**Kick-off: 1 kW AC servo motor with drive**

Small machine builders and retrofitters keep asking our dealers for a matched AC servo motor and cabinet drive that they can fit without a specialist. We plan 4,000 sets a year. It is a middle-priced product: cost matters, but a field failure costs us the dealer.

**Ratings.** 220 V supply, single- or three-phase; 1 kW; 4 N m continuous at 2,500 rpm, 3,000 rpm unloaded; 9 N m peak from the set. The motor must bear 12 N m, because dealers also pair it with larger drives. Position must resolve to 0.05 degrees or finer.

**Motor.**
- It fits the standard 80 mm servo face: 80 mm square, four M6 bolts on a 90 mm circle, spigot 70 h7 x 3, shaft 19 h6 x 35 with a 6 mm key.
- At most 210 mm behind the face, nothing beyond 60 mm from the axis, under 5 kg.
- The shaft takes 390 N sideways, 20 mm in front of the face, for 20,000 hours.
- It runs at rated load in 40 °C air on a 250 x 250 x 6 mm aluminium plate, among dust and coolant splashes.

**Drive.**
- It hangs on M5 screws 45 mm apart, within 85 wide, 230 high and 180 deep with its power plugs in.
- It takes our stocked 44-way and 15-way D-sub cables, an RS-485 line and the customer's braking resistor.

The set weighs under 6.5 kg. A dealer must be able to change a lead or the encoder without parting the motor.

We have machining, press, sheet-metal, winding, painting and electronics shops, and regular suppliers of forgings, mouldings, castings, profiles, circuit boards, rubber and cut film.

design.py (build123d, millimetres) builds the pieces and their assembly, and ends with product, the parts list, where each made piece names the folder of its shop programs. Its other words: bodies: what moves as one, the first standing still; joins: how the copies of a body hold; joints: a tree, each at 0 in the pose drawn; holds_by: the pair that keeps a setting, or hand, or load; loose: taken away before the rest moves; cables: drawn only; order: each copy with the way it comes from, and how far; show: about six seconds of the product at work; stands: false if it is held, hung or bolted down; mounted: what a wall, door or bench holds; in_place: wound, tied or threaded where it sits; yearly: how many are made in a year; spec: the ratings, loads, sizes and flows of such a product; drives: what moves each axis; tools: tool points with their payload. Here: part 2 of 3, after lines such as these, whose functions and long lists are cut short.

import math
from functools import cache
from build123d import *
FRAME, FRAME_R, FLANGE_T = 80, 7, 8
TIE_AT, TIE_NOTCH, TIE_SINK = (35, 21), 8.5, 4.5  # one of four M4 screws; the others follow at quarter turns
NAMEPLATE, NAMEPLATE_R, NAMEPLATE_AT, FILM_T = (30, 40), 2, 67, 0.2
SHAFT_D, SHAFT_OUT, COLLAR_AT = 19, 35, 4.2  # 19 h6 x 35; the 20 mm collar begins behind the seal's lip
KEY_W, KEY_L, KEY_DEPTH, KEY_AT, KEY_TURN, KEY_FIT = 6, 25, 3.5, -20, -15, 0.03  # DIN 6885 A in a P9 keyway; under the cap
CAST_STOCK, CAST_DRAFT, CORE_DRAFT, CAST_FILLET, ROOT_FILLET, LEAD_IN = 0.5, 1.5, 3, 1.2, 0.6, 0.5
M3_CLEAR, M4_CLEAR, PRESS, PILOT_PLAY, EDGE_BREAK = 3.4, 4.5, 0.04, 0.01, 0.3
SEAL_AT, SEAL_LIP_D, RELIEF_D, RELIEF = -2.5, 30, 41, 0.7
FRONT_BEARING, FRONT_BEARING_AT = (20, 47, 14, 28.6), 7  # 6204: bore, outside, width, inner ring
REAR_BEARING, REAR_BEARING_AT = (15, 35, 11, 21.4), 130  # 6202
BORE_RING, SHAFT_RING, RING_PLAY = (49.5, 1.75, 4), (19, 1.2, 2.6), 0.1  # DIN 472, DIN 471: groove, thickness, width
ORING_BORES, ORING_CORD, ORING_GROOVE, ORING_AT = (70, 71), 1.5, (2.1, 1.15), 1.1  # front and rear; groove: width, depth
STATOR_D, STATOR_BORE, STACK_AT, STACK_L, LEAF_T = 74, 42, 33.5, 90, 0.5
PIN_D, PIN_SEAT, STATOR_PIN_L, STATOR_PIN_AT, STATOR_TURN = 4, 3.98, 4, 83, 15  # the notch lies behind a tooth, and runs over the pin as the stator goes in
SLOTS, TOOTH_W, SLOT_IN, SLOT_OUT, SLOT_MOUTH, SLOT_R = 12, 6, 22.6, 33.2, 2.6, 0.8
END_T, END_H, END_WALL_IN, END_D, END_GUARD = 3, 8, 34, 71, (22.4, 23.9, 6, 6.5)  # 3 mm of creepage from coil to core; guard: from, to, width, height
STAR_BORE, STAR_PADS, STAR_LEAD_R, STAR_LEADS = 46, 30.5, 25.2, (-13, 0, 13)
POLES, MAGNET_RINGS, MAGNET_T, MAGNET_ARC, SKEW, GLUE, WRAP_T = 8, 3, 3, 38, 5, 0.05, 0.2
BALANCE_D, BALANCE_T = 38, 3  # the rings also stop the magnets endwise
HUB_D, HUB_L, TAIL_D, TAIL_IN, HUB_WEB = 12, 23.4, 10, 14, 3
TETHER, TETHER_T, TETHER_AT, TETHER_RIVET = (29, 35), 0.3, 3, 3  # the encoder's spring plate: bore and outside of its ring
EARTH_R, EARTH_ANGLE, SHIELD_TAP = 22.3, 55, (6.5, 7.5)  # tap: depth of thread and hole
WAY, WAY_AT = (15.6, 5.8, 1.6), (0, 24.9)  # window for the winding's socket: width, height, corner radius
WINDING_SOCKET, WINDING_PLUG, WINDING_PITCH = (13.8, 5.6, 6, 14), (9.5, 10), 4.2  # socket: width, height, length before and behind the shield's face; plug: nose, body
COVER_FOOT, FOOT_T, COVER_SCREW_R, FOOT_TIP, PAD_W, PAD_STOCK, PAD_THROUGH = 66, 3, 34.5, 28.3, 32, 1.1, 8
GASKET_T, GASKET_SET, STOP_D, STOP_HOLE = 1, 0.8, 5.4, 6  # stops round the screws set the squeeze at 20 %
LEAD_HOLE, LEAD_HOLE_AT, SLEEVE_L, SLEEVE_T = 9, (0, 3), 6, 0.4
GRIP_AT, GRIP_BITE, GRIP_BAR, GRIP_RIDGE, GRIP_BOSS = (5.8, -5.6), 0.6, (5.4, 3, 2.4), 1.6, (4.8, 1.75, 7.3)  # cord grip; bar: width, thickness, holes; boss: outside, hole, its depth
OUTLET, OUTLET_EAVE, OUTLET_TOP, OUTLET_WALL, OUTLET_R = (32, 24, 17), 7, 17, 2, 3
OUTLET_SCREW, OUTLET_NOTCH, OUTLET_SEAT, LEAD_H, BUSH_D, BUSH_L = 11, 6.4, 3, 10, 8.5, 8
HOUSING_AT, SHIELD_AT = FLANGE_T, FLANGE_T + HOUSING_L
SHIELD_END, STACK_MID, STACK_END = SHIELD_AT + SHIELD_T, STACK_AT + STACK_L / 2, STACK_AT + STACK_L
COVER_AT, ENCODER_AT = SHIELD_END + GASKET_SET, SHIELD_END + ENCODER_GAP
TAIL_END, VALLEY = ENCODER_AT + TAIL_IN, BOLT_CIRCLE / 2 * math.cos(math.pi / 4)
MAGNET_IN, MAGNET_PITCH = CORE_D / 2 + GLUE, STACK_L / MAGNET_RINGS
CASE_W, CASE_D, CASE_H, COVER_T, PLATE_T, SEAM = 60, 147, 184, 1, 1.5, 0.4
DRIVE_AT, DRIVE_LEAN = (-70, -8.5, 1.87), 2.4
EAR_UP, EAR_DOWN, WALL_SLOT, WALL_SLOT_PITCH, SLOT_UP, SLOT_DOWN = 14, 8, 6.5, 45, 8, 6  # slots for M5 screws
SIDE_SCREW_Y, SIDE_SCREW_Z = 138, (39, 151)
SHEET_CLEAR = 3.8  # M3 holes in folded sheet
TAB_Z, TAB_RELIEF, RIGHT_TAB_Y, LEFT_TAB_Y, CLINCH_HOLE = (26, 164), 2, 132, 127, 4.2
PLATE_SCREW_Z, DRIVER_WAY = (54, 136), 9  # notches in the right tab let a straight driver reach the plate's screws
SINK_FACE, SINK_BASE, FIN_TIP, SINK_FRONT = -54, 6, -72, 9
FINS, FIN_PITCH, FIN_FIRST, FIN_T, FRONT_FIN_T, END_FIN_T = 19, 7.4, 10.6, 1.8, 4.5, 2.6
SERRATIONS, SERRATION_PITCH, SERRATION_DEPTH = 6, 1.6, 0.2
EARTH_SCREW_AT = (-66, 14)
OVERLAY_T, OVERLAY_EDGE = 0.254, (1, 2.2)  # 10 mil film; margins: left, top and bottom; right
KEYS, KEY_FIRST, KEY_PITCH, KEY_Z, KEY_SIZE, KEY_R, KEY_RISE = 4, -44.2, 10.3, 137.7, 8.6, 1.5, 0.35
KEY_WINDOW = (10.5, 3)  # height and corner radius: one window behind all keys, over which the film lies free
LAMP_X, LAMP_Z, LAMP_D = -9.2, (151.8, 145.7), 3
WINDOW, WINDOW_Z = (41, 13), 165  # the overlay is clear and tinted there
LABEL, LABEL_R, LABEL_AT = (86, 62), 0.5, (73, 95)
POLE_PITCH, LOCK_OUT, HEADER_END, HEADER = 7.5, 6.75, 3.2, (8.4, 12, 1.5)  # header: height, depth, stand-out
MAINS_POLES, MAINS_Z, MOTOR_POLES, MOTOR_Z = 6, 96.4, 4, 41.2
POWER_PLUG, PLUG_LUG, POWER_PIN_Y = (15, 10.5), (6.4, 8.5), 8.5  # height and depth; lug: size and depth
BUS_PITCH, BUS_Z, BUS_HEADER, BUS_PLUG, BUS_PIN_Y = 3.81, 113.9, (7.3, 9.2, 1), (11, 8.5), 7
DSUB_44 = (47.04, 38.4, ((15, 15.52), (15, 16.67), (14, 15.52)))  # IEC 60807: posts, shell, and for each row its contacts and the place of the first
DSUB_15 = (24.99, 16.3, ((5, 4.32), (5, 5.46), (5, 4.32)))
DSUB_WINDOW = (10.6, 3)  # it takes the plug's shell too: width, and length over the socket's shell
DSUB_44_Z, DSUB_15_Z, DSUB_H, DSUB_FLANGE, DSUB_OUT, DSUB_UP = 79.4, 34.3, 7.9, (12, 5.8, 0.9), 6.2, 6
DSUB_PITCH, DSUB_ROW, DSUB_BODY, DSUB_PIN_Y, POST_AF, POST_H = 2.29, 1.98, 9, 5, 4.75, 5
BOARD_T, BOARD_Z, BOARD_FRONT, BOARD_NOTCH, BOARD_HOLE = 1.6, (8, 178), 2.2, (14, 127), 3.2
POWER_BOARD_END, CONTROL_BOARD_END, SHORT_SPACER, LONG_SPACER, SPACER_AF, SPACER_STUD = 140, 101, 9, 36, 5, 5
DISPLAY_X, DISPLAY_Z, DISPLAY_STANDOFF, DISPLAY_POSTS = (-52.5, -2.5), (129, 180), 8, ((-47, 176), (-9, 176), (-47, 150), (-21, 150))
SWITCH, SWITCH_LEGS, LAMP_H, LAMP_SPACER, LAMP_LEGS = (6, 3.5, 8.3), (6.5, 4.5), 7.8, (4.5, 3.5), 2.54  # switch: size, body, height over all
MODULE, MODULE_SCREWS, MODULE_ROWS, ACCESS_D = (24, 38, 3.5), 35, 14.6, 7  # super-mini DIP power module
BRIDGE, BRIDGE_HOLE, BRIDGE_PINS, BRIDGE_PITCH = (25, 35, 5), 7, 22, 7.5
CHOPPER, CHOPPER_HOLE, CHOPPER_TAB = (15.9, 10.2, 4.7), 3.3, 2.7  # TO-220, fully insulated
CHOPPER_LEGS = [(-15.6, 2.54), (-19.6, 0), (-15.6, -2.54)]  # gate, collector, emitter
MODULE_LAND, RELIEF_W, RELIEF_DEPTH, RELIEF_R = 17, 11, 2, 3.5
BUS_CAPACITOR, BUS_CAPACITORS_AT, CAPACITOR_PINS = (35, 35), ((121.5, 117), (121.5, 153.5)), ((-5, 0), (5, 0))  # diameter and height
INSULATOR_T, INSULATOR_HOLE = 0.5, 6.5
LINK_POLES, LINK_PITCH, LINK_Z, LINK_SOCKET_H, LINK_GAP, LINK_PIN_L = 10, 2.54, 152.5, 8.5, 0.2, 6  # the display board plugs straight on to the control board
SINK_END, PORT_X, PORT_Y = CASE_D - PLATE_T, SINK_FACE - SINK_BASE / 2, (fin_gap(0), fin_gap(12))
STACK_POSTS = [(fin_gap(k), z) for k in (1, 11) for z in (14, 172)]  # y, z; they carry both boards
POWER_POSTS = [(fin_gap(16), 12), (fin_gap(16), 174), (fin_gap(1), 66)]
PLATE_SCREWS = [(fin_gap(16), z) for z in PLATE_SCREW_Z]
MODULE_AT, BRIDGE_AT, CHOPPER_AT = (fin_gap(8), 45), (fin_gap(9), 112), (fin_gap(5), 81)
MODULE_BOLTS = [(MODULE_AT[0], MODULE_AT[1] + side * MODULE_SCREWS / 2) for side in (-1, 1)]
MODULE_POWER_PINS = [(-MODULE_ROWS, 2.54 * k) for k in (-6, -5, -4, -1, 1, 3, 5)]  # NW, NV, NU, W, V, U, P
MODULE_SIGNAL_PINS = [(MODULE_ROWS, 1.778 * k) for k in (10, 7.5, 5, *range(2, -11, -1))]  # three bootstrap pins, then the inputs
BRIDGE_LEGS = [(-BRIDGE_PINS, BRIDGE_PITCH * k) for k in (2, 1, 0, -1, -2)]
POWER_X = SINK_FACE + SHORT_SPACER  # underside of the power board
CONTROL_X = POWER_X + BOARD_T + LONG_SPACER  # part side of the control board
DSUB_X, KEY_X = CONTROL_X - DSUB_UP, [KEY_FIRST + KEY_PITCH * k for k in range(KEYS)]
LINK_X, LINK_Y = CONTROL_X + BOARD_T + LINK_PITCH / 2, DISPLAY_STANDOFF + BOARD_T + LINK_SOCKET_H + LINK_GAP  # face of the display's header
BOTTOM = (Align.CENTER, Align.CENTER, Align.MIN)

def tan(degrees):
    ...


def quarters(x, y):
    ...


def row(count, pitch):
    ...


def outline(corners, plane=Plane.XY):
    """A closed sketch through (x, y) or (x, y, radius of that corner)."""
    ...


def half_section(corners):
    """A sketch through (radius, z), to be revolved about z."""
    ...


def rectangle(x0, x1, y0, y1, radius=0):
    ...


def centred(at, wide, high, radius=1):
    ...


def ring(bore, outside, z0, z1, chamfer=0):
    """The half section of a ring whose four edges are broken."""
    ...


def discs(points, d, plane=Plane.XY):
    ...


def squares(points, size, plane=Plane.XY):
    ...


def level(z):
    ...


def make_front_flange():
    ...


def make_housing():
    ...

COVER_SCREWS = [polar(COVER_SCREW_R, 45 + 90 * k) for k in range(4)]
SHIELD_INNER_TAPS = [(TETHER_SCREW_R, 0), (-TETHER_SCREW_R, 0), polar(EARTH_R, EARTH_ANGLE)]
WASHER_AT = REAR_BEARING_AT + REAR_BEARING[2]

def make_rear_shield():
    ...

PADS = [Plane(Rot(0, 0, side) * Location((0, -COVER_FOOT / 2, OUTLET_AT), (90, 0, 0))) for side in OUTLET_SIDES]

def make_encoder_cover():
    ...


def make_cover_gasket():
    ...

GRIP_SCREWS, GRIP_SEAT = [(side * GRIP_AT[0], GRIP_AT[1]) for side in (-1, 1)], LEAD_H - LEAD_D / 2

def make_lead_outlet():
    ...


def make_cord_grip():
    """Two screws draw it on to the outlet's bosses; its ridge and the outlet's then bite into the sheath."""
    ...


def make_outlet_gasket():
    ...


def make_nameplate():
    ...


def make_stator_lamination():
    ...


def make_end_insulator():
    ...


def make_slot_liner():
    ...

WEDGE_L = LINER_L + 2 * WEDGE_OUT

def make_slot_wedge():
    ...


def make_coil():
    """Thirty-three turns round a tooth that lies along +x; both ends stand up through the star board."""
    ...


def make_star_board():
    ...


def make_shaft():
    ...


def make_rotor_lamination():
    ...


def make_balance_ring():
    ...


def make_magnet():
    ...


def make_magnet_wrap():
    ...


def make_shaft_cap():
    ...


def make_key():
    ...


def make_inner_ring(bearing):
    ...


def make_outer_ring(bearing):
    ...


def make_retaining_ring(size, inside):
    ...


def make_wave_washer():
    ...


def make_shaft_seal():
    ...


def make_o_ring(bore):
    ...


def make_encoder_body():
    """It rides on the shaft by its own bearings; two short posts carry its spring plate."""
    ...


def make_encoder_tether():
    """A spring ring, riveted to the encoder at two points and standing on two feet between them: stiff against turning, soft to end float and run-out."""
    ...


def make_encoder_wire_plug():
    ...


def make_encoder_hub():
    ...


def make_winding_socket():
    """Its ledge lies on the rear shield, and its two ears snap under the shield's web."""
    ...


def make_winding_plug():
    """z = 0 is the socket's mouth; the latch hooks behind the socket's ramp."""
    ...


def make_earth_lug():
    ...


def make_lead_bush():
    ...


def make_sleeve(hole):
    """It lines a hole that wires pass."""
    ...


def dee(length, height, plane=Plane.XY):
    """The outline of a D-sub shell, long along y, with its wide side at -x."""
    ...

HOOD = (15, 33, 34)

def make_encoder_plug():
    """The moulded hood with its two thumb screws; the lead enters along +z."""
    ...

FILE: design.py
def make_encoder_plug_shell():
    with BuildPart() as part:
        extrude(dee(DSUB_15[1] + 1.4, DSUB_H + 1.3), amount=6)
        extrude(dee(DSUB_15[1] + 0.6, DSUB_H + 0.5, level(0.8)), amount=6, mode=Mode.SUBTRACT)
        extrude(discs([(x, -y) for x, y in dsub_contacts(DSUB_15)], 0.8, level(0.8)), amount=4.5)
    return part.part


MOTOR_PLUG, MARKER = (10, 22, 4.2), (1.8, 2.8, 5)  # size, length, pitch; bore, outside, length
PLUG_POLES = quarters(MOTOR_PLUG[2] / 2, MOTOR_PLUG[2] / 2)


def make_motor_plug():
    size, long, _ = MOTOR_PLUG
    with BuildPart() as part:
        extrude(outline(rectangle(-size / 2, size / 2, -size / 2, size / 2, 0.8)), amount=long - 9)
        extrude(squares(PLUG_POLES, 3.5), amount=long)
        extrude(discs(PLUG_POLES, 2.2, level(long)), amount=-7, mode=Mode.SUBTRACT)
        latch = [(size / 2, 7), (size / 2 + 1.8, 7), (size / 2 + 2.4, 2), (size / 2 + 3.6, 2), (size / 2 + 2.8, long - 3), (size / 2 + 0.6, long - 3), (size / 2 + 0.6, long - 5), (size / 2 + 1.8, long - 5), (size / 2 + 1.8, 9), (size / 2, 9)]
        extrude(outline(latch, Plane.XZ), amount=2, both=True)
    return part.part


# ---- Drive: case ----
def sink_corners():
    """The extruded section: a base with serrated fins, and a plain thicker one at each end."""
    root, a, b = SINK_FACE - SINK_BASE, SINK_FRONT + FRONT_FIN_T, SINK_END - END_FIN_T
    serrations = [(FIN_TIP + SERRATION_PITCH * (1 + k / 2), FIN_T / 2 - SERRATION_DEPTH * (k % 2)) for k in range(2 * SERRATIONS - 1)]
    flank = [(FIN_TIP, FIN_T / 2, 0.6), *serrations, (root, FIN_T / 2, 1)]
    fin = [(x, -half, *r) for x, half, *r in reversed(flank)] + flank
    fins = [(x, FIN_FIRST + FIN_PITCH * k + y, *r) for k in range(1, FINS - 1) for x, y, *r in fin]
    return [(SINK_FACE, SINK_END, 0.5), (SINK_FACE, SINK_FRONT, 0.5), (FIN_TIP, SINK_FRONT, 0.5), (FIN_TIP, a, 0.5), (root, a, 1), *fins, (root, b, 1), (FIN_TIP, b, 0.5), (FIN_TIP, SINK_END, 0.5)]


SINK_TAPS = STACK_POSTS + POWER_POSTS + PLATE_SCREWS + MODULE_BOLTS + [BRIDGE_AT, CHOPPER_AT]
SINK_PORT_DEPTH = 8.5
SINK_RELIEFS = [centred((y + aside, z), RELIEF_W, long, RELIEF_R) for (y, z), aside, long in (
    *[(MODULE_AT, side * (MODULE_LAND + RELIEF_W) / 2, MODULE[1] + 8) for side in (-1, 1)], (BRIDGE_AT, 1 - BRIDGE_PINS, BRIDGE[1] + 6), (CHOPPER_AT, CHOPPER_LEGS[0][0] - 1, CHOPPER[1] + 5))]


def make_heat_sink():
    with BuildPart() as part:
        extrude(outline(sink_corners(), level(COVER_T)), amount=CASE_H - 2 * COVER_T)
        with BuildPart(mode=Mode.SUBTRACT):
            extrude(discs(SINK_TAPS, 3, Plane.YZ.offset(SINK_FACE)), amount=-SINK_BASE)
            for relief in SINK_RELIEFS:
                extrude(outline(relief, Plane.YZ.offset(SINK_FACE)), amount=-RELIEF_DEPTH)
            for z, way in ((COVER_T, 1), (CASE_H - COVER_T, -1)):
                extrude(discs([(PORT_X, y) for y in PORT_Y], 3, level(z)), amount=way * SINK_PORT_DEPTH)
                extrude(discs([(PORT_X, y) for y in PORT_Y], 2.5, level(z)), amount=way * (SINK_PORT_DEPTH + 1.5))
            extrude(discs([EARTH_SCREW_AT], 4, Plane.XZ.offset(-SINK_FRONT)), amount=-FRONT_FIN_T)
    return part.part


def bend(centre, x_way, y_way, thick, plane):
    """The section of a right-angle bend whose inner radius is one thickness."""
    with BuildSketch(plane) as sketch:
        with Locations(centre):
            Circle(2 * thick)
            Circle(thick, mode=Mode.SUBTRACT)
        add(outline(rectangle(centre[0], centre[0] + 3 * thick * x_way, centre[1], centre[1] + 3 * thick * y_way)), mode=Mode.INTERSECT)
    return sketch.sketch


def header_length(poles):
    return (poles - 1) * POLE_PITCH + 2 * (LOCK_OUT + HEADER_END)


BUS_LENGTH = 3 * BUS_PITCH + 1.4
DSUBS = ((DSUB_44, DSUB_44_Z), (DSUB_15, DSUB_15_Z))
DSUB_POSTS = [(DSUB_X, z + side * size[0] / 2) for size, z in DSUBS for side in (-1, 1)]


def header_windows(play, radius):
    """Openings for the three headers, in x and z."""
    windows = [rectangle(POWER_X - HEADER[0] - play, POWER_X + play, z - header_length(n) / 2 - play, z + header_length(n) / 2 + play, radius) for n, z in ((MAINS_POLES, MAINS_Z), (MOTOR_POLES, MOTOR_Z))]
    return windows + [rectangle(CONTROL_X - BUS_HEADER[0] - play, CONTROL_X + play, BUS_Z - BUS_LENGTH / 2 - play, BUS_Z + BUS_LENGTH / 2 + play, radius)]


def front_windows():
    shells = [centred((DSUB_X, z), DSUB_WINDOW[0], size[1] + DSUB_WINDOW[1], 1.5) for size, z in DSUBS]
    display = rectangle(-CASE_W / 2 - WINDOW[0] / 2, WINDOW[0] / 2 - CASE_W / 2, WINDOW_Z - WINDOW[1] / 2, WINDOW_Z + WINDOW[1] / 2, 0.5)
    keys = centred((sum(KEY_X) / KEYS, KEY_Z), KEY_X[-1] - KEY_X[0] + KEY_WINDOW[0], *KEY_WINDOW)
    return header_windows(0.4, 0.5) + shells + [display, keys]


def front_holes():
    """Diameter and places, in x and z."""
    return [(LAMP_D + 1, [(LAMP_X, z) for z in LAMP_Z]), (SHEET_CLEAR, DSUB_POSTS), (CLINCH_HOLE, list(DISPLAY_POSTS))]


def make_drive_cover():
    t, r = COVER_T, 2 * COVER_T
    with BuildPart() as part:
        extrude(outline(rectangle(r, SINK_END, r, CASE_H - r), Plane.YZ), amount=-t)  # right wall
        extrude(bend((-r, r), 1, -1, t, level(r)), amount=CASE_H - 2 * r)
        extrude(outline(rectangle(r - CASE_W, -r, 0, CASE_H), Plane.XZ), amount=-t)  # front
        extrude(bend((r - CASE_W, r), -1, -1, t, level(t + SEAM)), amount=CASE_H - 2 * (t + SEAM))
        extrude(outline(rectangle(-CASE_W, t - CASE_W, r, SINK_FRONT - SEAM), level(t + SEAM)), amount=CASE_H - 2 * (t + SEAM))  # return to the sink
        for z, way in ((0, 1), (CASE_H, -1)):  # floor and roof
            extrude(bend((-r, z + way * r), 1, -way, t, Plane.XZ.offset(-r)), amount=r - SINK_END)
            extrude(outline(rectangle(-CASE_W, -r, t + SEAM, SINK_END), level(z)), amount=way * t)
            extrude(discs([(PORT_X, y) for y in PORT_Y], SHEET_CLEAR, level(z)), amount=way * t, mode=Mode.SUBTRACT)
        extrude(discs([(SIDE_SCREW_Y, z) for z in SIDE_SCREW_Z], SHEET_CLEAR, Plane.YZ), amount=-t, mode=Mode.SUBTRACT)
        for window in front_windows():
            extrude(outline(window, Plane.XZ), amount=-t, mode=Mode.SUBTRACT)
        for d, places in front_holes():
            extrude(discs(places, d, Plane.XZ), amount=-t, mode=Mode.SUBTRACT)
    return part.part


def plate_ear(edge, way, depth):
    """One end of the rear plate with its two open slots, from left to right."""
    corners = [(-CASE_W, edge, 1)]
    for x in row(2, WALL_SLOT_PITCH):
        a, b, r = x - CASE_W / 2 - WALL_SLOT / 2, x - CASE_W / 2 + WALL_SLOT / 2, WALL_SLOT / 2 - 0.25
        corners += [(a, edge, 1), (a, edge - way * depth, r), (b, edge - way * depth, r), (b, edge, 1)]
    return corners + [(0, edge, 1)]


PLATE_LEFT, PLATE_RIGHT = SINK_FACE + 2 * PLATE_T, -COVER_T - 2 * PLATE_T  # where the two bends begin


def plate_corners(left=(), right=()):
    """The plate in x and z, with reliefs beside its two tabs; left and right take the tabs when it is laid flat."""
    (low, high), cut = TAB_Z, TAB_RELIEF
    side = lambda edge, root, deep, tab: [(edge, low - cut), (deep, low - cut), (deep, low), (root, low), *tab, (root, high), (deep, high), (deep, high + cut), (edge, high + cut)]
    return (plate_ear(-EAR_DOWN, -1, SLOT_DOWN) + side(0, PLATE_RIGHT, PLATE_RIGHT - 1, right)
            + plate_ear(CASE_H + EAR_UP, 1, SLOT_UP)[::-1] + side(-CASE_W, PLATE_LEFT, PLATE_LEFT + 1, left)[::-1])


def right_tab_edge():
    """Its free edge in y and z, from below, notched in line with the plate's screws."""
    notches = [c for y, z in PLATE_SCREWS for c in ((RIGHT_TAB_Y, z - DRIVER_WAY / 2), (y + DRIVER_WAY / 2, z - DRIVER_WAY / 2, 3), (y + DRIVER_WAY / 2, z + DRIVER_WAY / 2, 3), (RIGHT_TAB_Y, z + DRIVER_WAY / 2))]
    return [(RIGHT_TAB_Y, TAB_Z[0]), *notches, (RIGHT_TAB_Y, TAB_Z[1])]


def make_rear_plate():
    t, root, (low, high) = PLATE_T, CASE_D - 2 * PLATE_T, TAB_Z
    with BuildPart() as part:
        extrude(outline(plate_corners(), Plane.XZ.offset(-CASE_D)), amount=t)
        for x, way, edge, holes, d in ((PLATE_LEFT, -1, [(LEFT_TAB_Y, z) for z in TAB_Z], PLATE_SCREWS, SHEET_CLEAR), (PLATE_RIGHT, 1, right_tab_edge(), [(SIDE_SCREW_Y, z) for z in SIDE_SCREW_Z], CLINCH_HOLE)):
            extrude(bend((x, root), way, 1, t, level(low)), amount=high - low)
            with BuildSketch(Plane.YZ.offset(x + way * t)):
                add(outline([(root, low), *edge, (root, high)]))
                add(discs(holes, d), mode=Mode.SUBTRACT)
            extrude(amount=way * t)
    return part.part


OVERLAY_CORNERS = rectangle(OVERLAY_EDGE[0] - CASE_W, -OVERLAY_EDGE[1], OVERLAY_EDGE[0], CASE_H - OVERLAY_EDGE[0], 1.5)


def overlay_windows():
    """The headers' openings, and one for each D-sub shell with its posts."""
    windows = header_windows(0.7, 1.1)
    for (posts, shell, _), z in DSUBS:
        end = (shell + DSUB_WINDOW[1]) / 2 + 0.1
        half = [(DSUB_WINDOW[0] / 2 + 0.1, end, 1.1), (3, end), (3, posts / 2 + 2.9, 2.5)]
        side = [(x, -y, *r) for x, y, *r in reversed(half)] + half
        windows.append([(DSUB_X + way * x, z + way * y, *r) for way in (1, -1) for x, y, *r in side])
    return windows


def key_emboss(x, z):
    """One key, with walls at 45 degrees, standing on the level z."""
    with BuildPart() as part:
        loft([outline(rectangle(x - h, x + h, KEY_Z - h, KEY_Z + h, r), level(up)) for h, r, up in ((KEY_SIZE / 2, KEY_R, z), (KEY_SIZE / 2 - KEY_RISE, KEY_R - KEY_RISE, z + KEY_RISE))], ruled=True)
    return part.part


def make_overlay():
    with BuildPart() as part:
        with BuildSketch():
            add(outline(OVERLAY_CORNERS))
            for window in overlay_windows():
                add(outline(window), mode=Mode.SUBTRACT)
            add(discs([(LAMP_X, z) for z in LAMP_Z], LAMP_D), mode=Mode.SUBTRACT)
        extrude(amount=OVERLAY_T)
        for x in KEY_X:
            add(key_emboss(x, OVERLAY_T))
            add(key_emboss(x, 0), mode=Mode.SUBTRACT)
    return part.part


def make_side_label():
    with BuildPart() as part:
        with BuildSketch():
            RectangleRounded(*LABEL, LABEL_R)
        extrude(amount=FILM_T)
    return part.part


# ---- Drive: boards. Both large boards and the insulator are drawn in the drive's y and z. ----
INSULATOR_CORNERS = rectangle(SINK_FRONT + 2, LEFT_TAB_Y - 1, BOARD_Z[0] - 3, BOARD_Z[1] + 3, 2)
INSULATOR_WINDOWS = [centred(MODULE_AT, MODULE[0] + 1, MODULE[1] + 3), centred((BRIDGE_AT[0] + BRIDGE_HOLE - BRIDGE[0] / 2, BRIDGE_AT[1]), BRIDGE[0] + 1, BRIDGE[1] + 1),
                     centred((CHOPPER_AT[0] + CHOPPER_HOLE - CHOPPER[0] / 2, CHOPPER_AT[1]), CHOPPER[0] + 1, CHOPPER[1] + 1)]
INSULATOR_HOLES = [p for p in STACK_POSTS + POWER_POSTS if p[0] < LEFT_TAB_Y]


def make_insulating_sheet():
    with BuildPart() as part:
        with BuildSketch():
            add(outline(INSULATOR_CORNERS))
            for window in INSULATOR_WINDOWS:
                add(outline(window), mode=Mode.SUBTRACT)
            add(discs(INSULATOR_HOLES, INSULATOR_HOLE), mode=Mode.SUBTRACT)
        extrude(amount=INSULATOR_T)
    return part.part


LINK_L = LINK_POLES * LINK_PITCH
LINK_BAY = [(BOARD_NOTCH[0], LINK_Z + LINK_L / 2 + 1.3, 0.5), (LINK_Y, LINK_Z + LINK_L / 2 + 1.3, 1), (LINK_Y, LINK_Z - LINK_L / 2 - 1.3, 1), (BOARD_NOTCH[0], LINK_Z - LINK_L / 2 - 1.3, 0.5)]
LINK_ROW = [LINK_Z + v for v in row(LINK_POLES, LINK_PITCH)]
LINK_HEADER_PINS, LINK_SOCKET_PINS = [(LINK_Y + 4, z) for z in LINK_ROW], [(LINK_X, z) for z in LINK_ROW]


def board_corners(end, bay=()):
    """A board that is notched for the display."""
    (low, high), (y, z) = BOARD_Z, BOARD_NOTCH
    return [(BOARD_FRONT, low, 1), (end, low, 2), (end, high, 2), (y, high, 1), *bay, (y, z, 1), (BOARD_FRONT, z, 1)]


def swapped(points):
    """The control board faces the other way: its x is the drive's z."""
    return [(b, a, *r) for a, b, *r in points]


def shifted(points, at):
    return [(x + at[0], y + at[1]) for x, y in points]


def header_pins(poles, z):
    return [(POWER_PIN_Y, z - v) for v in row(poles, POLE_PITCH)]


def dsub_contacts(size):
    """Across and along the shell, row by row."""
    return [(DSUB_ROW * (k - 1), first - DSUB_PITCH * n) for k, (count, first) in enumerate(size[2]) for n in range(count)]


def dsub_pins(size, z):
    return [(DSUB_PIN_Y + DSUB_ROW - across, z + along) for across, along in dsub_contacts(size)]


BUS_PINS = [(BUS_PIN_Y, BUS_Z - v) for v in row(3, BUS_PITCH)]
HEADER_DRILL, MODULE_DRILL, SIGNAL_DRILL, BUS_DRILL, SWITCH_DRILL, LAMP_DRILL = 1.6, 1.3, 0.8, 1.2, 1.1, 0.9
CAPACITOR_DRILL, LINK_DRILL = 2, 1


def make_power_board():
    with BuildPart() as part:
        extrude(outline(board_corners(POWER_BOARD_END)), amount=BOARD_T)
        for places, d in ((STACK_POSTS + POWER_POSTS, BOARD_HOLE), (MODULE_BOLTS + [BRIDGE_AT, CHOPPER_AT], ACCESS_D),
                          ([p for at in BUS_CAPACITORS_AT for p in shifted(CAPACITOR_PINS, at)], CAPACITOR_DRILL),
                          (header_pins(MAINS_POLES, MAINS_Z) + header_pins(MOTOR_POLES, MOTOR_Z) + shifted(BRIDGE_LEGS, BRIDGE_AT), HEADER_DRILL),
                          (shifted(MODULE_POWER_PINS, MODULE_AT) + shifted(CHOPPER_LEGS, CHOPPER_AT), MODULE_DRILL), (shifted(MODULE_SIGNAL_PINS, MODULE_AT), SIGNAL_DRILL)):
            extrude(discs(places, d), amount=BOARD_T, mode=Mode.SUBTRACT)
    return part.part


def make_control_board():
    with BuildPart() as part:
        extrude(outline(swapped(board_corners(CONTROL_BOARD_END, LINK_BAY))), amount=BOARD_T)
        for places, d in ((STACK_POSTS, BOARD_HOLE), (BUS_PINS, BUS_DRILL), (LINK_HEADER_PINS, LINK_DRILL), ([p for dsub in DSUBS for p in dsub_pins(*dsub)], SIGNAL_DRILL)):
            extrude(discs(swapped(places), d), amount=BOARD_T, mode=Mode.SUBTRACT)
    return part.part


DISPLAY_CORNERS = rectangle(*DISPLAY_X, *DISPLAY_Z, 1)
SWITCH_PINS, LAMP_PINS = [(x, y) for x in row(2, SWITCH_LEGS[0]) for y in row(2, SWITCH_LEGS[1])], [(x, 0) for x in row(2, LAMP_LEGS)]


def make_display_board():
    with BuildPart() as part:
        extrude(outline(DISPLAY_CORNERS), amount=BOARD_T)
        for places, d in ((DISPLAY_POSTS, BOARD_HOLE), ([p for x in KEY_X for p in shifted(SWITCH_PINS, (x, KEY_Z))], SWITCH_DRILL),
                          ([p for z in LAMP_Z for p in shifted(LAMP_PINS, (LAMP_X, z))], LAMP_DRILL), (LINK_SOCKET_PINS, LINK_DRILL)):
            extrude(discs(places, d), amount=BOARD_T, mode=Mode.SUBTRACT)
    return part.part


# ---- Drive: bought parts. A connector's own z points out of the front, and its own y is up. ----
def make_power_module():
    wide, long, thick = MODULE
    with BuildPart() as part:
        extrude(outline(centred((0, 0), wide, long, 1.5)), amount=thick)
        with BuildSketch():
            with PolarLocations(MODULE_SCREWS / 2 + 2, 2, 90):
                SlotCenterToCenter(4, BOARD_HOLE)
        extrude(amount=thick, mode=Mode.SUBTRACT)
        for pins, size in ((MODULE_POWER_PINS, 0.8), (MODULE_SIGNAL_PINS, 0.5)):
            for x, y in pins:
                extrude(outline(rectangle(x * 0.8, x, y - size / 2, y + size / 2), level(1.5)), amount=0.5)
            extrude(squares(pins, size, level(1.5)), amount=SHORT_SPACER + BOARD_T)
    return part.part


def make_rectifier():
    wide, long, thick = BRIDGE
    with BuildPart() as part:
        extrude(outline(rectangle(BRIDGE_HOLE - wide, BRIDGE_HOLE, -long / 2, long / 2, 1)), amount=thick)
        Hole(BOARD_HOLE / 2)
        for x, y in BRIDGE_LEGS:
            extrude(outline(rectangle(x, BRIDGE_HOLE - wide, y - 0.5, y + 0.5), level(2.5)), amount=0.7)
        extrude(squares(BRIDGE_LEGS, 1, level(2.5)), amount=SHORT_SPACER + BOARD_T - 1)
    return part.part


def make_brake_transistor():
    long, wide, thick = CHOPPER
    with BuildPart() as part:
        extrude(outline(rectangle(CHOPPER_HOLE - long, CHOPPER_HOLE, -wide / 2, wide / 2)), amount=CHOPPER_TAB)
        extrude(outline(rectangle(CHOPPER_HOLE - long, -CHOPPER_HOLE, -wide / 2, wide / 2)), amount=thick)
        Hole(BOARD_HOLE / 2)
        for x, y in CHOPPER_LEGS:
            extrude(outline(rectangle(x, CHOPPER_HOLE - long, y - 0.4, y + 0.4), level(CHOPPER_TAB)), amount=0.5)
        extrude(squares(CHOPPER_LEGS, 0.8, level(CHOPPER_TAB)), amount=SHORT_SPACER + BOARD_T - 1.5)
    return part.part


def make_bus_capacitor():
    r, high = BUS_CAPACITOR[0] / 2, BUS_CAPACITOR[1]
    with BuildPart() as part:
        revolve(half_section([(0, 0), (r, 0, 1), (r, 3), (r - 0.8, 4), (r, 5), (r, high, 1), (0, high)]), Axis.Z)
        extrude(squares(CAPACITOR_PINS, 1.2), amount=-4)
    return part.part


def make_display_header():
    """A right-angle pin header on the outer face of the control board; z = 0 is the face of its body."""
    poles, tail = row(LINK_POLES, LINK_PITCH), LINK_Y - LINK_HEADER_PINS[0][0]
    with BuildPart() as part:
        extrude(outline(centred((0, 0), LINK_PITCH, LINK_L, 0)), amount=-LINK_PITCH)
        extrude(squares([(0, y) for y in poles], 0.64, level(tail)), amount=LINK_PIN_L - tail)
        extrude(squares([(y, tail) for y in poles], 0.64, Plane.YZ.offset(0.32)), amount=-LINK_PITCH / 2 - BOARD_T - 1.5)
    return part.part


def make_display_socket():
    """It stands on the back of the display board; a funnel leads each pin in."""
    poles = [(0, y) for y in row(LINK_POLES, LINK_PITCH)]
    with BuildPart() as part:
        extrude(outline(centred((0, 0), LINK_PITCH, LINK_L + 0.5, 0)), amount=-LINK_SOCKET_H)
        extrude(squares(poles, 0.6), amount=BOARD_T + 1.4)
        extrude(squares(poles, 1, level(-LINK_SOCKET_H)), amount=LINK_PIN_L + 0.5, mode=Mode.SUBTRACT)
        extrude(squares(poles, 2.1, level(-LINK_SOCKET_H)), amount=0.8, taper=35, mode=Mode.SUBTRACT)
    return part.part


def make_key_switch():
    size, body, high = SWITCH
    with BuildPart() as part:
        Box(size, size, body, align=BOTTOM)
        Cylinder(1.75, high, align=BOTTOM)
        extrude(squares(SWITCH_PINS, 0.7, level(1.5)), amount=-BOARD_T - 2.8)
    return part.part


def make_lamp():
    (wide, spacer), lens = LAMP_SPACER, LAMP_D / 2 - 0.05
    with BuildPart() as part:
        revolve(half_section([(0, 0), (wide / 2, 0), (wide / 2, spacer), (lens, spacer), (lens, LAMP_H, 1.2), (0, LAMP_H)]), Axis.Z)
        extrude(squares(LAMP_PINS, 0.5), amount=-BOARD_T - 1.3)
    return part.part


def lock_screws(poles):
    return [(-HEADER[0] / 2, side * ((poles - 1) * POLE_PITCH / 2 + LOCK_OUT)) for side in (-1, 1)]


def make_power_header(poles):
    """x = 0 is the board, z = 0 the mouth."""
    (high, deep, out), half = HEADER, header_length(poles) / 2
    with BuildPart() as part:
        extrude(outline(rectangle(-high, 0, -half, half)), amount=-deep)
        extrude(outline(centred((-high / 2, 0), high - 2, poles * POLE_PITCH - 2.5, 0.5)), amount=-8, mode=Mode.SUBTRACT)
        extrude(squares([(-high / 2, y) for y in row(poles, POLE_PITCH)], 1, level(-8)), amount=7)
        extrude(squares([(y, -out - POWER_PIN_Y) for y in row(poles, POLE_PITCH)], 1, Plane.YZ), amount=BOARD_T + 1.5)
        extrude(discs(lock_screws(poles), 2.5), amount=-7, mode=Mode.SUBTRACT)
    return part.part

def make_power_plug(poles):
    (high, deep), (lug, lug_deep), mid = POWER_PLUG, PLUG_LUG, -HEADER[0] / 2
    half, poles_at = poles * POLE_PITCH / 2 - 0.6, row(poles, POLE_PITCH)
    with BuildPart() as part:
        section = [(0, 0), (0, deep - 0.8), (-0.8, deep), (2 * mid - 1, deep), (1.2 - high, deep - 1.3), (1.2 - high, deep - 0.8), (-high, deep - 0.8), (-high, 2.5), (2 * mid, 2.5), (2 * mid, 0)]
        extrude(outline(section, Plane.XZ), amount=half, both=True)
        extrude(outline(centred((mid, 0), lug, header_length(poles) - 0.2, 1)), amount=lug_deep)
        extrude(outline(centred((mid, 0), HEADER[0] - 2.1, poles * POLE_PITCH - 2.6, 0.5)), amount=-7.5)
        extrude(squares([(mid, y) for y in poles_at], 1, level(-7.5)), amount=7, mode=Mode.SUBTRACT)
        for y in poles_at:  # wire entries
            loft([outline(centred((mid - 1.4, y), w, h, 0), level(z)) for w, h, z in ((6.4, 3.4, deep), (3.6, 2.8, deep - 3))], ruled=True, mode=Mode.SUBTRACT)
            extrude(outline(centred((mid - 1.4, y), 3.6, 2.8, 0), level(deep - 3)), amount=-5, mode=Mode.SUBTRACT)
        extrude(discs([(y, 6) for y in poles_at], 4, Plane.YZ.offset(-high)), amount=3, mode=Mode.SUBTRACT)  # wells of the clamp screws
        extrude(squares([(y, 0) for y in poles_at], 2, Plane.YZ), amount=-0.6, mode=Mode.SUBTRACT)  # notches for the coding keys
        extrude(discs(lock_screws(poles), 4.4, level(3)), amount=lug_deep, mode=Mode.SUBTRACT)
        extrude(discs(lock_screws(poles), 2.8), amount=3, mode=Mode.SUBTRACT)
    return part.part


def make_bus_header():
    high, deep, out = BUS_HEADER
    with BuildPart() as part:
        extrude(outline(rectangle(-high, 0, -BUS_LENGTH / 2, BUS_LENGTH / 2)), amount=-deep)
        extrude(outline(centred((-high / 2, 0), high - 1.8, BUS_LENGTH - 1.8, 0.4)), amount=-6.5, mode=Mode.SUBTRACT)
        extrude(squares([(y, -out - BUS_PIN_Y) for y in row(3, BUS_PITCH)], 0.8, Plane.YZ), amount=BOARD_T + 1.5)
    return part.part


def make_bus_plug():
    (high, deep), mid, right = BUS_PLUG, -BUS_HEADER[0] / 2, 0.6
    with BuildPart() as part:
        section = [(right, 0), (right, deep - 0.6), (right - 0.6, deep), (-6, deep), (right - high + 1, deep - 1.2), (right - high + 1, deep - 0.6), (right - high, deep - 0.6), (right - high, 1.2), (2 * mid, 1.2), (2 * mid, 0)]
        extrude(outline(section, Plane.XZ), amount=BUS_LENGTH / 2 - 0.4, both=True)
        extrude(outline(centred((mid, 0), BUS_HEADER[0] - 1.8 + PRESS, BUS_LENGTH - 1.8 + PRESS, 0.4)), amount=-6.3)
        for y in row(3, BUS_PITCH):
            extrude(outline(centred((mid + 0.7, y), 4.2, 2.7, 0), level(deep)), amount=-5, mode=Mode.SUBTRACT)
            extrude(outline(centred((y, deep - 1.8), 2, 1, 0), Plane.YZ.offset(right)), amount=-0.8, mode=Mode.SUBTRACT)
        extrude(discs([(y, 4.6) for y in row(3, BUS_PITCH)], 2.9, Plane.YZ.offset(right - high)), amount=2.5, mode=Mode.SUBTRACT)
    return part.part


def make_dsub_shell(size):
    """z = 0 is the face of the flange; two nuts stand behind it."""
    (posts, shell, _), (wide, extra, thick) = size, DSUB_FLANGE
    ends = [(0, side * posts / 2) for side in (-1, 1)]
    with BuildPart() as part:
        extrude(outline(centred((0, 0), wide - 0.2, posts + extra)), amount=-thick)
        extrude(dee(shell, DSUB_H), amount=DSUB_OUT)
        extrude(discs(ends, 5), amount=-5)
        extrude(dee(shell - 1.2, DSUB_H - 1.2, level(-thick)), amount=DSUB_OUT + thick, mode=Mode.SUBTRACT)
        extrude(discs(ends, 3), amount=-5, mode=Mode.SUBTRACT)
    return part.part


def make_dsub_insert(size):
    shell, thick = size[1], DSUB_FLANGE[2]
    with BuildPart() as part:
        extrude(dee(shell - 1.2, DSUB_H - 1.2, level(-thick)), amount=DSUB_OUT + thick - 0.1)
        extrude(outline(rectangle(-DSUB_UP + 1, DSUB_UP, -shell / 2 - 1, shell / 2 + 1), level(-thick - 0.4)), amount=-DSUB_BODY)
        extrude(outline(rectangle(-DSUB_UP + 1, DSUB_UP - 1, -shell / 2 - 1, shell / 2 + 1), level(-thick)), amount=-0.4)
        extrude(discs(dsub_contacts(size), 1.2, level(DSUB_OUT)), amount=-5, mode=Mode.SUBTRACT)
        extrude(squares([(z, COVER_T - y) for y, z in dsub_pins(size, 0)], 0.5, Plane.YZ.offset(DSUB_UP)), amount=BOARD_T + 1.2)
    return part.part


def make_spacer(length, across=SPACER_AF, stud=SPACER_STUD, tapped=6):
    """A hexagon spacer, M3 inside at its top and outside below z = 0."""
    with BuildPart() as part:
        with BuildSketch():
            RegularPolygon(across / 2, 6, major_radius=False, rotation=30)
        extrude(amount=length)
        extrude(discs([(0, 0)], 3), amount=-stud)
        extrude(discs([(0, 0)], 3, level(length)), amount=-tapped, mode=Mode.SUBTRACT)
    return part.part


# ---- Standard fasteners ----
def shank(d, length):
    return [(0, -length), (0.38 * d, -length), (d / 2, 0.12 * d - length), (d / 2, 0)]


def make_socket_screw(d, length):
    head, key = {3: (5.5, 2.5), 4: (7, 3)}[d]
    with BuildPart() as part:
        revolve(half_section([*shank(d, length), (head / 2, 0), (head / 2, 0.9 * d), (head / 2 - 0.1 * d, d), (0, d)]), Axis.Z)
        with BuildSketch(level(d)):
            RegularPolygon(key / 2, 6, major_radius=False)
        extrude(amount=-0.55 * d, mode=Mode.SUBTRACT)
    return part.part


def make_pan_screw(d, length):
    head, high = {2.2: (4, 1.6), 2.5: (4, 1.8), 3: (5.6, 2.4), 4: (8, 3.1)}[d]
    with BuildPart() as part:
        revolve(half_section([*shank(d, length), (head / 2, 0), (head / 2, high, high * 0.55), (0, high)]), Axis.Z)
        with BuildSketch(level(high)):
            for angle in (0, 90):
                Rectangle(head / 2, d / 4.5, rotation=angle)
        extrude(amount=-high / 2, mode=Mode.SUBTRACT)
    return part.part


def make_collar_screw(d, length):
    """A pan head with a serrated collar, which locks it and bites into bare metal."""
    with BuildPart() as part:
        add(make_pan_screw(d, length))
        Cylinder(1.1 * d, 0.2 * d, align=BOTTOM)
    return part.part


def make_washer(bore, outside, thick):
    with BuildPart() as part:
        revolve(ring(bore, outside, 0, thick), Axis.Z)
    return part.part


def make_clinch_nut():
    with BuildPart() as part:
        revolve(half_section([(1.5, -0.9), (CLINCH_HOLE / 2, -0.9), (CLINCH_HOLE / 2, 0), (3.15, 0), (3.15, 1.5), (1.5, 1.5)]), Axis.Z)
    return part.part


def make_dowel(length):
    with BuildPart() as part:
        Cylinder(PIN_D / 2, length, align=BOTTOM)
        chamfer(part.edges().filter_by(GeomType.CIRCLE), 0.4)
    return part.part


# ---- Places ----
def facing(point, way, x=None):
    return Plane(point, x_dir=x, z_dir=way).location


MOTOR = Location((0, 0, FRAME / 2), (-90, 0, 0))
DRIVE = Location(DRIVE_AT, (DRIVE_LEAN, 0, 0))
FLIP, LEFT, RIGHT, FRONT, BACK, UP, DOWN = Rot(180, 0, 0), (-1, 0, 0), (1, 0, 0), (0, -1, 0), (0, 1, 0), (0, 0, 1), (0, 0, -1)
ROTOR, STATOR = MOTOR * Rot(0, 0, KEY_TURN), MOTOR * Rot(0, 0, STATOR_TURN)
OUTLET_SEATS = [MOTOR * Pos(0, 0, COVER_AT) * pad.location for pad in PADS]
OUTLETS = [seat * Pos(0, 0, GASKET_SET) for seat in OUTLET_SEATS]
BUSHES = [outlet * facing((0, LEAD_H * tan(CAST_DRAFT) - OUTLET[1] / 2, LEAD_H), FRONT) for outlet in OUTLETS]
GRIPS = [outlet * Pos(0, GRIP_AT[1], GRIP_SEAT) for outlet in OUTLETS]
WINDING_SOCKET_AT = MOTOR * Pos(*WAY_AT, SHIELD_END)
WINDING_PLUG_AT = WINDING_SOCKET_AT * Pos(0, 0, WINDING_SOCKET[3])
EARTH_LUG = MOTOR * Location((*SHIELD_INNER_TAPS[2], SHIELD_END), (0, 0, EARTH_ANGLE - 90))
LOOSE_CORES = 17  # between the motor lead's sheath and its plug
ENCODER_PLUG, SHEATH_END = Location((23, 117, 97), (-85, -13, -53)), Location((13, 100, 105), (-70, -31, -80))
POWER_LEAD_PLUG = SHEATH_END * Pos(0, 0, LOOSE_CORES)


def station(z, x=0, y=0):
    return MOTOR * Pos(x, y, z)


def on_side(x, y=0, z=0):
    """A place in the drive whose own x and y are the drive's y and z."""
    return DRIVE * facing((x, y, z), RIGHT, BACK)


def on_front(x, y, z):
    return DRIVE * facing((x, y, z), FRONT, RIGHT)


MAINS_HEADER, MOTOR_HEADER = (on_front(POWER_X, -HEADER[2], z) for z in (MAINS_Z, MOTOR_Z))
BUS_HEADER_AT, (CN1, CN2) = on_front(CONTROL_X, -BUS_HEADER[2], BUS_Z), (on_front(DSUB_X, COVER_T, z) for _, z in DSUBS)
LEAVES = round(STACK_L / LEAF_T)
PACK = LEAVES // MAGNET_RINGS  # the rotor's leaves are bonded into three packs, each turned a step further

if __name__ == "__main__":
    stator_sheet, rotor_sheet, magnet, coil, liner = make_stator_lamination(), make_rotor_lamination(), make_magnet(), make_coil(), make_slot_liner()
    insulator, balance_ring, outlet, outlet_gasket, bush = make_end_insulator(), make_balance_ring(), make_lead_outlet(), make_outlet_gasket(), make_lead_bush()
    m4x12, m3x8_socket, m3x6, m3x8, lock_screw = make_socket_screw(4, 12), make_socket_screw(3, 8), make_pan_screw(3, 6), make_pan_screw(3, 8), make_pan_screw(2.5, 8)
    m3x5, case_screw, grip, grip_screw = make_pan_screw(3, 5), make_collar_screw(3, 8), make_cord_grip(), make_pan_screw(2.2, 9.5)
    wedge, capacitor = make_slot_wedge(), make_bus_capacitor()
    clinch_nut, standoff = make_clinch_nut(), make_washer(3, CLINCH_HOLE, DISPLAY_STANDOFF)
    short_spacer, long_spacer, post = make_spacer(SHORT_SPACER), make_spacer(LONG_SPACER), make_spacer(POST_H, POST_AF, SPACER_STUD, 4)
    lead_sleeve, marker, key_switch, lamp = make_sleeve(LEAD_HOLE), make_washer(*MARKER), make_key_switch(), make_lamp()
    assembly = Compound(children=[
        station(HOUSING_AT) * make_housing(),  # Housing-1
        station(0) * make_front_flange(),  # Front flange-1
        station(SHIELD_AT) * make_rear_shield(),  # Rear shield-1
        station(COVER_AT) * make_encoder_cover(),  # Encoder cover-1
        station(COVER_AT - (GASKET_SET + GASKET_T) / 2) * make_cover_gasket(),  # Cover gasket-1
        station(HOUSING_AT + ORING_AT + ORING_GROOVE[0] / 2) * make_o_ring(ORING_BORES[0]),  # Front O-ring-1
        station(SHIELD_AT - ORING_AT - ORING_GROOVE[0] / 2) * make_o_ring(ORING_BORES[1]),  # Rear O-ring-1
        *[station(TIE_SINK, *p) * FLIP * m4x12 for p in quarters(*TIE_AT)],  # Flange screw
        *[station(SHIELD_END - TIE_SINK, *p) * m4x12 for p in quarters(*TIE_AT)],  # Shield screw
        *[station(COVER_AT + FOOT_T, *p) * m3x8_socket for p in COVER_SCREWS],  # Encoder cover screw
        Location((0, NAMEPLATE_AT, FRAME)) * make_nameplate(),  # Nameplate-1
        *[STATOR * Pos(0, 0, STACK_AT + LEAF_T * k) * stator_sheet for k in range(LEAVES)],  # Stator lamination
        Location((0, STATOR_PIN_AT, FRAME - STATOR_PIN_L - 0.1)) * make_dowel(STATOR_PIN_L),  # Stator pin-1
        *[STATOR * place * insulator for place in (Location((0, 0, STACK_AT), (0, 0, 360 / SLOTS)) * FLIP, Pos(0, 0, STACK_END))],  # End insulator
        *[STATOR * Location((0, 0, STACK_AT - END_T), (0, 0, 360 / SLOTS * k)) * liner for k in range(SLOTS)],  # Slot liner
        *[STATOR * Location((0, 0, STACK_MID), (0, 0, 360 / SLOTS * (k + 0.5))) * coil for k in range(SLOTS)],  # Coil
        *[STATOR * Location((0, 0, STACK_MID - WEDGE_L / 2), (0, 0, 360 / SLOTS * k)) * wedge for k in range(SLOTS)],  # Slot wedge
        STATOR * Pos(0, 0, STACK_END + END_H) * make_star_board(),  # Star board-1
        ROTOR * make_shaft(),  # Shaft-1
        ROTOR * Pos(0, KEY_DEPTH - SHAFT_D / 2, KEY_AT) * make_key(),  # Key-1
        ROTOR * Pos(0, 0, -SHAFT_OUT) * make_shaft_cap(),  # Shaft cap-1
        *[station(z) * balance_ring for z in (STACK_AT - BALANCE_T, STACK_END)],  # Balance ring
        *[station(STACK_AT + LEAF_T * k) * Rot(0, 0, SKEW * (k // PACK)) * rotor_sheet for k in range(LEAVES)],  # Rotor lamination
        *[station(STACK_AT + MAGNET_PITCH * n) * Rot(0, 0, SKEW * n + 360 / POLES * k - MAGNET_ARC / 2) * magnet for n in range(MAGNET_RINGS) for k in range(POLES)],  # Magnet
        station(STACK_AT) * make_magnet_wrap(),  # Magnet wrap-1
        station(FRONT_BEARING_AT) * make_outer_ring(FRONT_BEARING),  # Front bearing outer ring-1
        station(FRONT_BEARING_AT) * make_inner_ring(FRONT_BEARING),  # Front bearing inner ring-1
        station(REAR_BEARING_AT) * make_outer_ring(REAR_BEARING),  # Rear bearing outer ring-1
        station(REAR_BEARING_AT) * make_inner_ring(REAR_BEARING),  # Rear bearing inner ring-1
        station(FRONT_BEARING_AT + FRONT_BEARING[2]) * make_retaining_ring(BORE_RING, True),  # Bore circlip-1
        station(FRONT_BEARING_AT - SHAFT_RING[1]) * make_retaining_ring(SHAFT_RING, False),  # Shaft circlip-1
        station(WASHER_AT) * make_wave_washer(),  # Wave washer-1
        station(SEAL_AT) * make_shaft_seal(),  # Shaft seal-1
        station(ENCODER_AT) * make_encoder_body(),  # Encoder body-1
        station(ENCODER_AT) * make_encoder_hub(),  # Encoder hub-1
        station(ENCODER_AT) * make_encoder_tether(),  # Encoder tether-1
        *[station(SHIELD_END + TETHER_T, *p) * m3x6 for p in SHIELD_INNER_TAPS[:2]],  # Tether screw
        station(TAIL_END + HUB_WEB) * m4x12,  # Encoder screw-1
        station(ENCODER_AT) * make_encoder_wire_plug(),  # Encoder wire plug-1
        EARTH_LUG * make_earth_lug(),  # Earth lug-1
        EARTH_LUG * Pos(0, 0, 0.8) * make_collar_screw(3, 6),  # Motor earth screw-1
        WINDING_SOCKET_AT * make_winding_socket(),  # Winding socket-1
        WINDING_PLUG_AT * make_winding_plug(),  # Winding plug-1
        *[seat * Pos(*LEAD_HOLE_AT, -0.2) * lead_sleeve for seat in OUTLET_SEATS],  # Lead sleeve
        *[seat * Pos(0, 0, (GASKET_SET - GASKET_T) / 2) * outlet_gasket for seat in OUTLET_SEATS],  # Outlet gasket
        *[place * outlet for place in OUTLETS],  # Lead outlet
        *[place * Pos(side * OUTLET_SCREW, 0, OUTLET_SEAT) * m3x8_socket for place in OUTLETS for side in (-1, 1)],  # Outlet screw
        *[place * bush for place in BUSHES],  # Lead bush
        *[place * grip for place in GRIPS],  # Cord grip
        *[place * Pos(x, 0, -GRIP_BAR[1]) * FLIP * grip_screw for place in GRIPS for x, _ in GRIP_SCREWS],  # Grip screw
        ENCODER_PLUG * make_encoder_plug(),  # Encoder plug-1
        ENCODER_PLUG * Pos(0, 0, HOOD[2]) * make_encoder_plug_shell(),  # Encoder plug shell-1
        POWER_LEAD_PLUG * make_motor_plug(),  # Motor lead plug-1
        *[POWER_LEAD_PLUG * Pos(*p, -MARKER[2] - 1) * marker for p in PLUG_POLES],  # Core marker
        DRIVE * make_heat_sink(),  # Heat sink-1
        DRIVE * make_drive_cover(),  # Drive cover-1
        DRIVE * make_rear_plate(),  # Rear plate-1
        on_front(0, 0, 0) * make_overlay(),  # Overlay-1
        on_side(0, *LABEL_AT) * make_side_label(),  # Side label-1
        *[DRIVE * facing((PORT_X, y, z), way) * case_screw for z, way in ((CASE_H, UP), (0, DOWN)) for y in PORT_Y],  # Case screw
        *[on_side(0, SIDE_SCREW_Y, z) * m3x5 for z in SIDE_SCREW_Z],  # Side screw
        *[on_side(-COVER_T - PLATE_T, SIDE_SCREW_Y, z) * FLIP * clinch_nut for z in SIDE_SCREW_Z],  # Clinch nut
        *[on_side(SINK_FACE + PLATE_T, *p) * m3x6 for p in PLATE_SCREWS],  # Plate screw
        on_front(EARTH_SCREW_AT[0], SINK_FRONT, EARTH_SCREW_AT[1]) * make_washer(4.3, 9, 0.8),  # Earth washer-1
        on_front(EARTH_SCREW_AT[0], SINK_FRONT - 0.8, EARTH_SCREW_AT[1]) * make_collar_screw(4, 6),  # Drive earth screw-1
        on_side(SINK_FACE) * make_insulating_sheet(),  # Insulating sheet-1
        *[on_side(SINK_FACE, *p) * short_spacer for p in STACK_POSTS + POWER_POSTS],  # Short spacer
        on_side(POWER_X) * make_power_board(),  # Power board-1
        on_side(SINK_FACE, *MODULE_AT) * make_power_module(),  # Power module-1
        on_side(SINK_FACE, *BRIDGE_AT) * make_rectifier(),  # Rectifier-1
        on_side(SINK_FACE, *CHOPPER_AT) * make_brake_transistor(),  # Brake transistor-1
        on_side(SINK_FACE + CHOPPER_TAB, *CHOPPER_AT) * m3x8,  # Transistor screw-1
        *[on_side(POWER_X + BOARD_T, *p) * capacitor for p in BUS_CAPACITORS_AT],  # Bus capacitor
        *[on_side(SINK_FACE + MODULE[2], *p) * m3x8 for p in MODULE_BOLTS],  # Module screw
        on_side(SINK_FACE + BRIDGE[2], *BRIDGE_AT) * make_pan_screw(3, 10),  # Rectifier screw-1
        *[on_side(POWER_X + BOARD_T, *p) * m3x6 for p in POWER_POSTS],  # Power board screw
        *[on_side(POWER_X + BOARD_T, *p) * long_spacer for p in STACK_POSTS],  # Long spacer
        DRIVE * facing((CONTROL_X + BOARD_T, 0, 0), LEFT, UP) * make_control_board(),  # Control board-1
        *[on_side(CONTROL_X + BOARD_T, *p) * m3x6 for p in STACK_POSTS],  # Control board screw
        *[on_front(x, 0, z) * FLIP * standoff for x, z in DISPLAY_POSTS],  # Display standoff
        on_front(0, DISPLAY_STANDOFF + BOARD_T, 0) * make_display_board(),  # Display board-1
        on_front(LINK_X, DISPLAY_STANDOFF + BOARD_T, LINK_Z) * make_display_socket(),  # Display socket-1
        on_front(LINK_X, LINK_Y, LINK_Z) * make_display_header(),  # Display header-1
        *[on_front(x, DISPLAY_STANDOFF, KEY_Z) * key_switch for x in KEY_X],  # Key switch
        *[on_front(LAMP_X, DISPLAY_STANDOFF, z) * lamp for z in LAMP_Z],  # Lamp
        *[on_front(x, DISPLAY_STANDOFF + BOARD_T, z) * FLIP * m3x6 for x, z in DISPLAY_POSTS],  # Display screw
        MAINS_HEADER * make_power_header(MAINS_POLES),  # Mains header-1
        MAINS_HEADER * make_power_plug(MAINS_POLES),  # Mains plug-1
        MOTOR_HEADER * make_power_header(MOTOR_POLES),  # Motor header-1
        MOTOR_HEADER * make_power_plug(MOTOR_POLES),  # Motor terminal plug-1
        *[place * Pos(*p, 3) * lock_screw for place, n in ((MAINS_HEADER, MAINS_POLES), (MOTOR_HEADER, MOTOR_POLES)) for p in lock_screws(n)],  # Locking screw
        BUS_HEADER_AT * make_bus_header(),  # Bus header-1
        BUS_HEADER_AT * make_bus_plug(),  # Bus plug-1
        CN1 * make_dsub_shell(DSUB_44),  # Control socket shell-1
        CN1 * make_dsub_insert(DSUB_44),  # Control socket-1
        CN2 * make_dsub_shell(DSUB_15),  # Encoder socket shell-1
        CN2 * make_dsub_insert(DSUB_15),  # Encoder socket-1
        *[on_front(x, 0, z) * post for x, z in DSUB_POSTS],  # Jack post
    ])


def copies(name, count, first=1):
    return [f"{name}-{k}" for k in range(first, first + count)]


def lean(way):
    return tuple((Rot(DRIVE_LEAN, 0, 0) * Pos(*way)).position)


def spot(place, point=(0, 0, 0), way=UP):
    """A point of a cable and its direction there, given in a place's own coordinates."""
    at = (place * Pos(*point)).position
    return ["frame", tuple(at), tuple((place * Pos(*point) * Pos(*way)).position - at)]


def put(names, way=None, travel=0):
    return {"put": [names] if isinstance(names, str) else names, **({"from": way, "travel": travel} if way else {})}


def stacked(leaves):
    return [put(leaves[0]), *[put(leaf, BACK, 1) for leaf in leaves[1:]]]


def made(folder, material, finish, **more):
    return {"folder": folder, "material": material, "finish": finish, **more}


def bought(name, material, finish, grams, **more):
    return {"bought": name, "material": material, "finish": finish, "grams": grams, **more}


def thread(male, d, pitch, at, z0, z1):
    return {"male": male, "d": d, "pitch": pitch, "from": [*at, z0], "to": [*at, z1]}


def collar_screw(d, pitch, length, finish, grams):
    return bought(f"pan head screw with serrated collar M{d}x{length}", "bolt steel 23MnB4", finish, grams, threads=[thread(True, d, pitch, (0, 0), 0, -length)])


def spacer_threads(length, tapped=6):
    return [thread(True, 3, 0.5, (0, 0), 0, -SPACER_STUD), thread(False, 3, 0.5, (0, 0), length, length - tapped)]


STATOR_STACK, ROTOR_STACK, MAGNETS = copies("Stator lamination", LEAVES), copies("Rotor lamination", LEAVES), copies("Magnet", POLES * MAGNET_RINGS)
COILS, LINERS, DISPLAY_PARTS = copies("Coil", SLOTS), copies("Slot liner", SLOTS), copies("Key switch", KEYS) + copies("Lamp", len(LAMP_Z))
WEDGES, PACKS = copies("Slot wedge", SLOTS), [ROTOR_STACK[k:k + PACK] for k in range(0, LEAVES, PACK)]
POWER_PARTS = ["Power module-1", "Rectifier-1", "Brake transistor-1", "Mains header-1", "Motor header-1"]
ENCODER = "incremental encoder 37 mm, 2500 lines with U V W tracks, 5 V 150 mA, with spring tether"
SOCKET_44, SOCKET_15 = "D-sub socket HD44, right angle", "D-sub socket HD15, right angle"


def run(start, points, end):
    """A cable from one spot to another through points; at each it heads from the point before to the point after."""
    line = [start[1], *points, end[1]]
    return [start, *[["frame", p, tuple((Vector(b) - Vector(a)).normalized())] for a, p, b in zip(line, line[1:], line[2:])], end]


def cable(d, finish, through):
    return {"d": d, "finish": finish, "through": through}


MOTOR_LEAD = [(7, 131, 87), (20, 116, 87), (36, 110, 77), (51, 106, 65), (64, 100, 54), (73, 88, 47), (74, 72, 46), (70, 55, 50), (64, 40, 58), (54, 30, 67), (40, 29, 77), (29, 41, 85),
              (24, 61, 90), (21, 84, 91), (13, 107, 91), (3, 127, 90), (-5, 145, 91), (-8, 158, 96), (-2, 166, 105), (9, 164, 111), (20, 151, 112), (25, 133, 110), (29, 113, 110),
              (33, 94, 107), (36, 77, 98), (39, 66, 83), (46, 63, 66), (58, 68, 55), (69, 79, 52), (72, 92, 56), (65, 100, 64), (52, 99, 72), (38, 88, 81), (28, 87, 97)]
ENCODER_LEAD = [(53, 130, 37), (66, 113, 30), (75, 94, 29), (75, 73, 32), (70, 54, 37), (62, 38, 47), (51, 31, 59), (39, 36, 72), (32, 53, 80), (29, 75, 83), (30, 98, 86), (36, 120, 85),
                (32, 141, 78), (32, 161, 75), (35, 178, 78), (37, 187, 88), (34, 186, 102), (28, 174, 112), (25, 158, 116), (23, 140, 118), (23, 122, 118), (24, 104, 119), (26, 86, 118),
                (29, 68, 114), (33, 54, 104), (38, 45, 89), (45, 44, 74), (56, 50, 63), (68, 59, 56), (77, 70, 54), (81, 81, 58), (76, 90, 65), (64, 94, 72), (50, 91, 81), (34, 94, 91)]
TWIST_TIE = [(15, 93, 100), (20, 94, 113), (25, 95, 123), (33, 96, 116), (39, 97, 100), (47, 98, 86), (45, 98, 76), (34, 97, 81), (21, 95, 85), (16, 94, 94), (15, 92, 103)]
CORE_D_OUTSIDE, CORE_COLOURS, SHEATH_IN = 1.8, ("red", "blue", "black", "yellow green"), 9.7  # U, V, W and earth, 0.75 mm2
CORE_SPOTS = quarters(1.1, 1.1)  # in the sheath


LOOP_R, LOOP_AT, PIGTAIL_R, PIGTAIL_AT = 21, 183, (29.4, 27.4, STAR_LEAD_R), 137


def in_motor(points):
    return [tuple(station(z, x, y).position) for x, y, z in points]
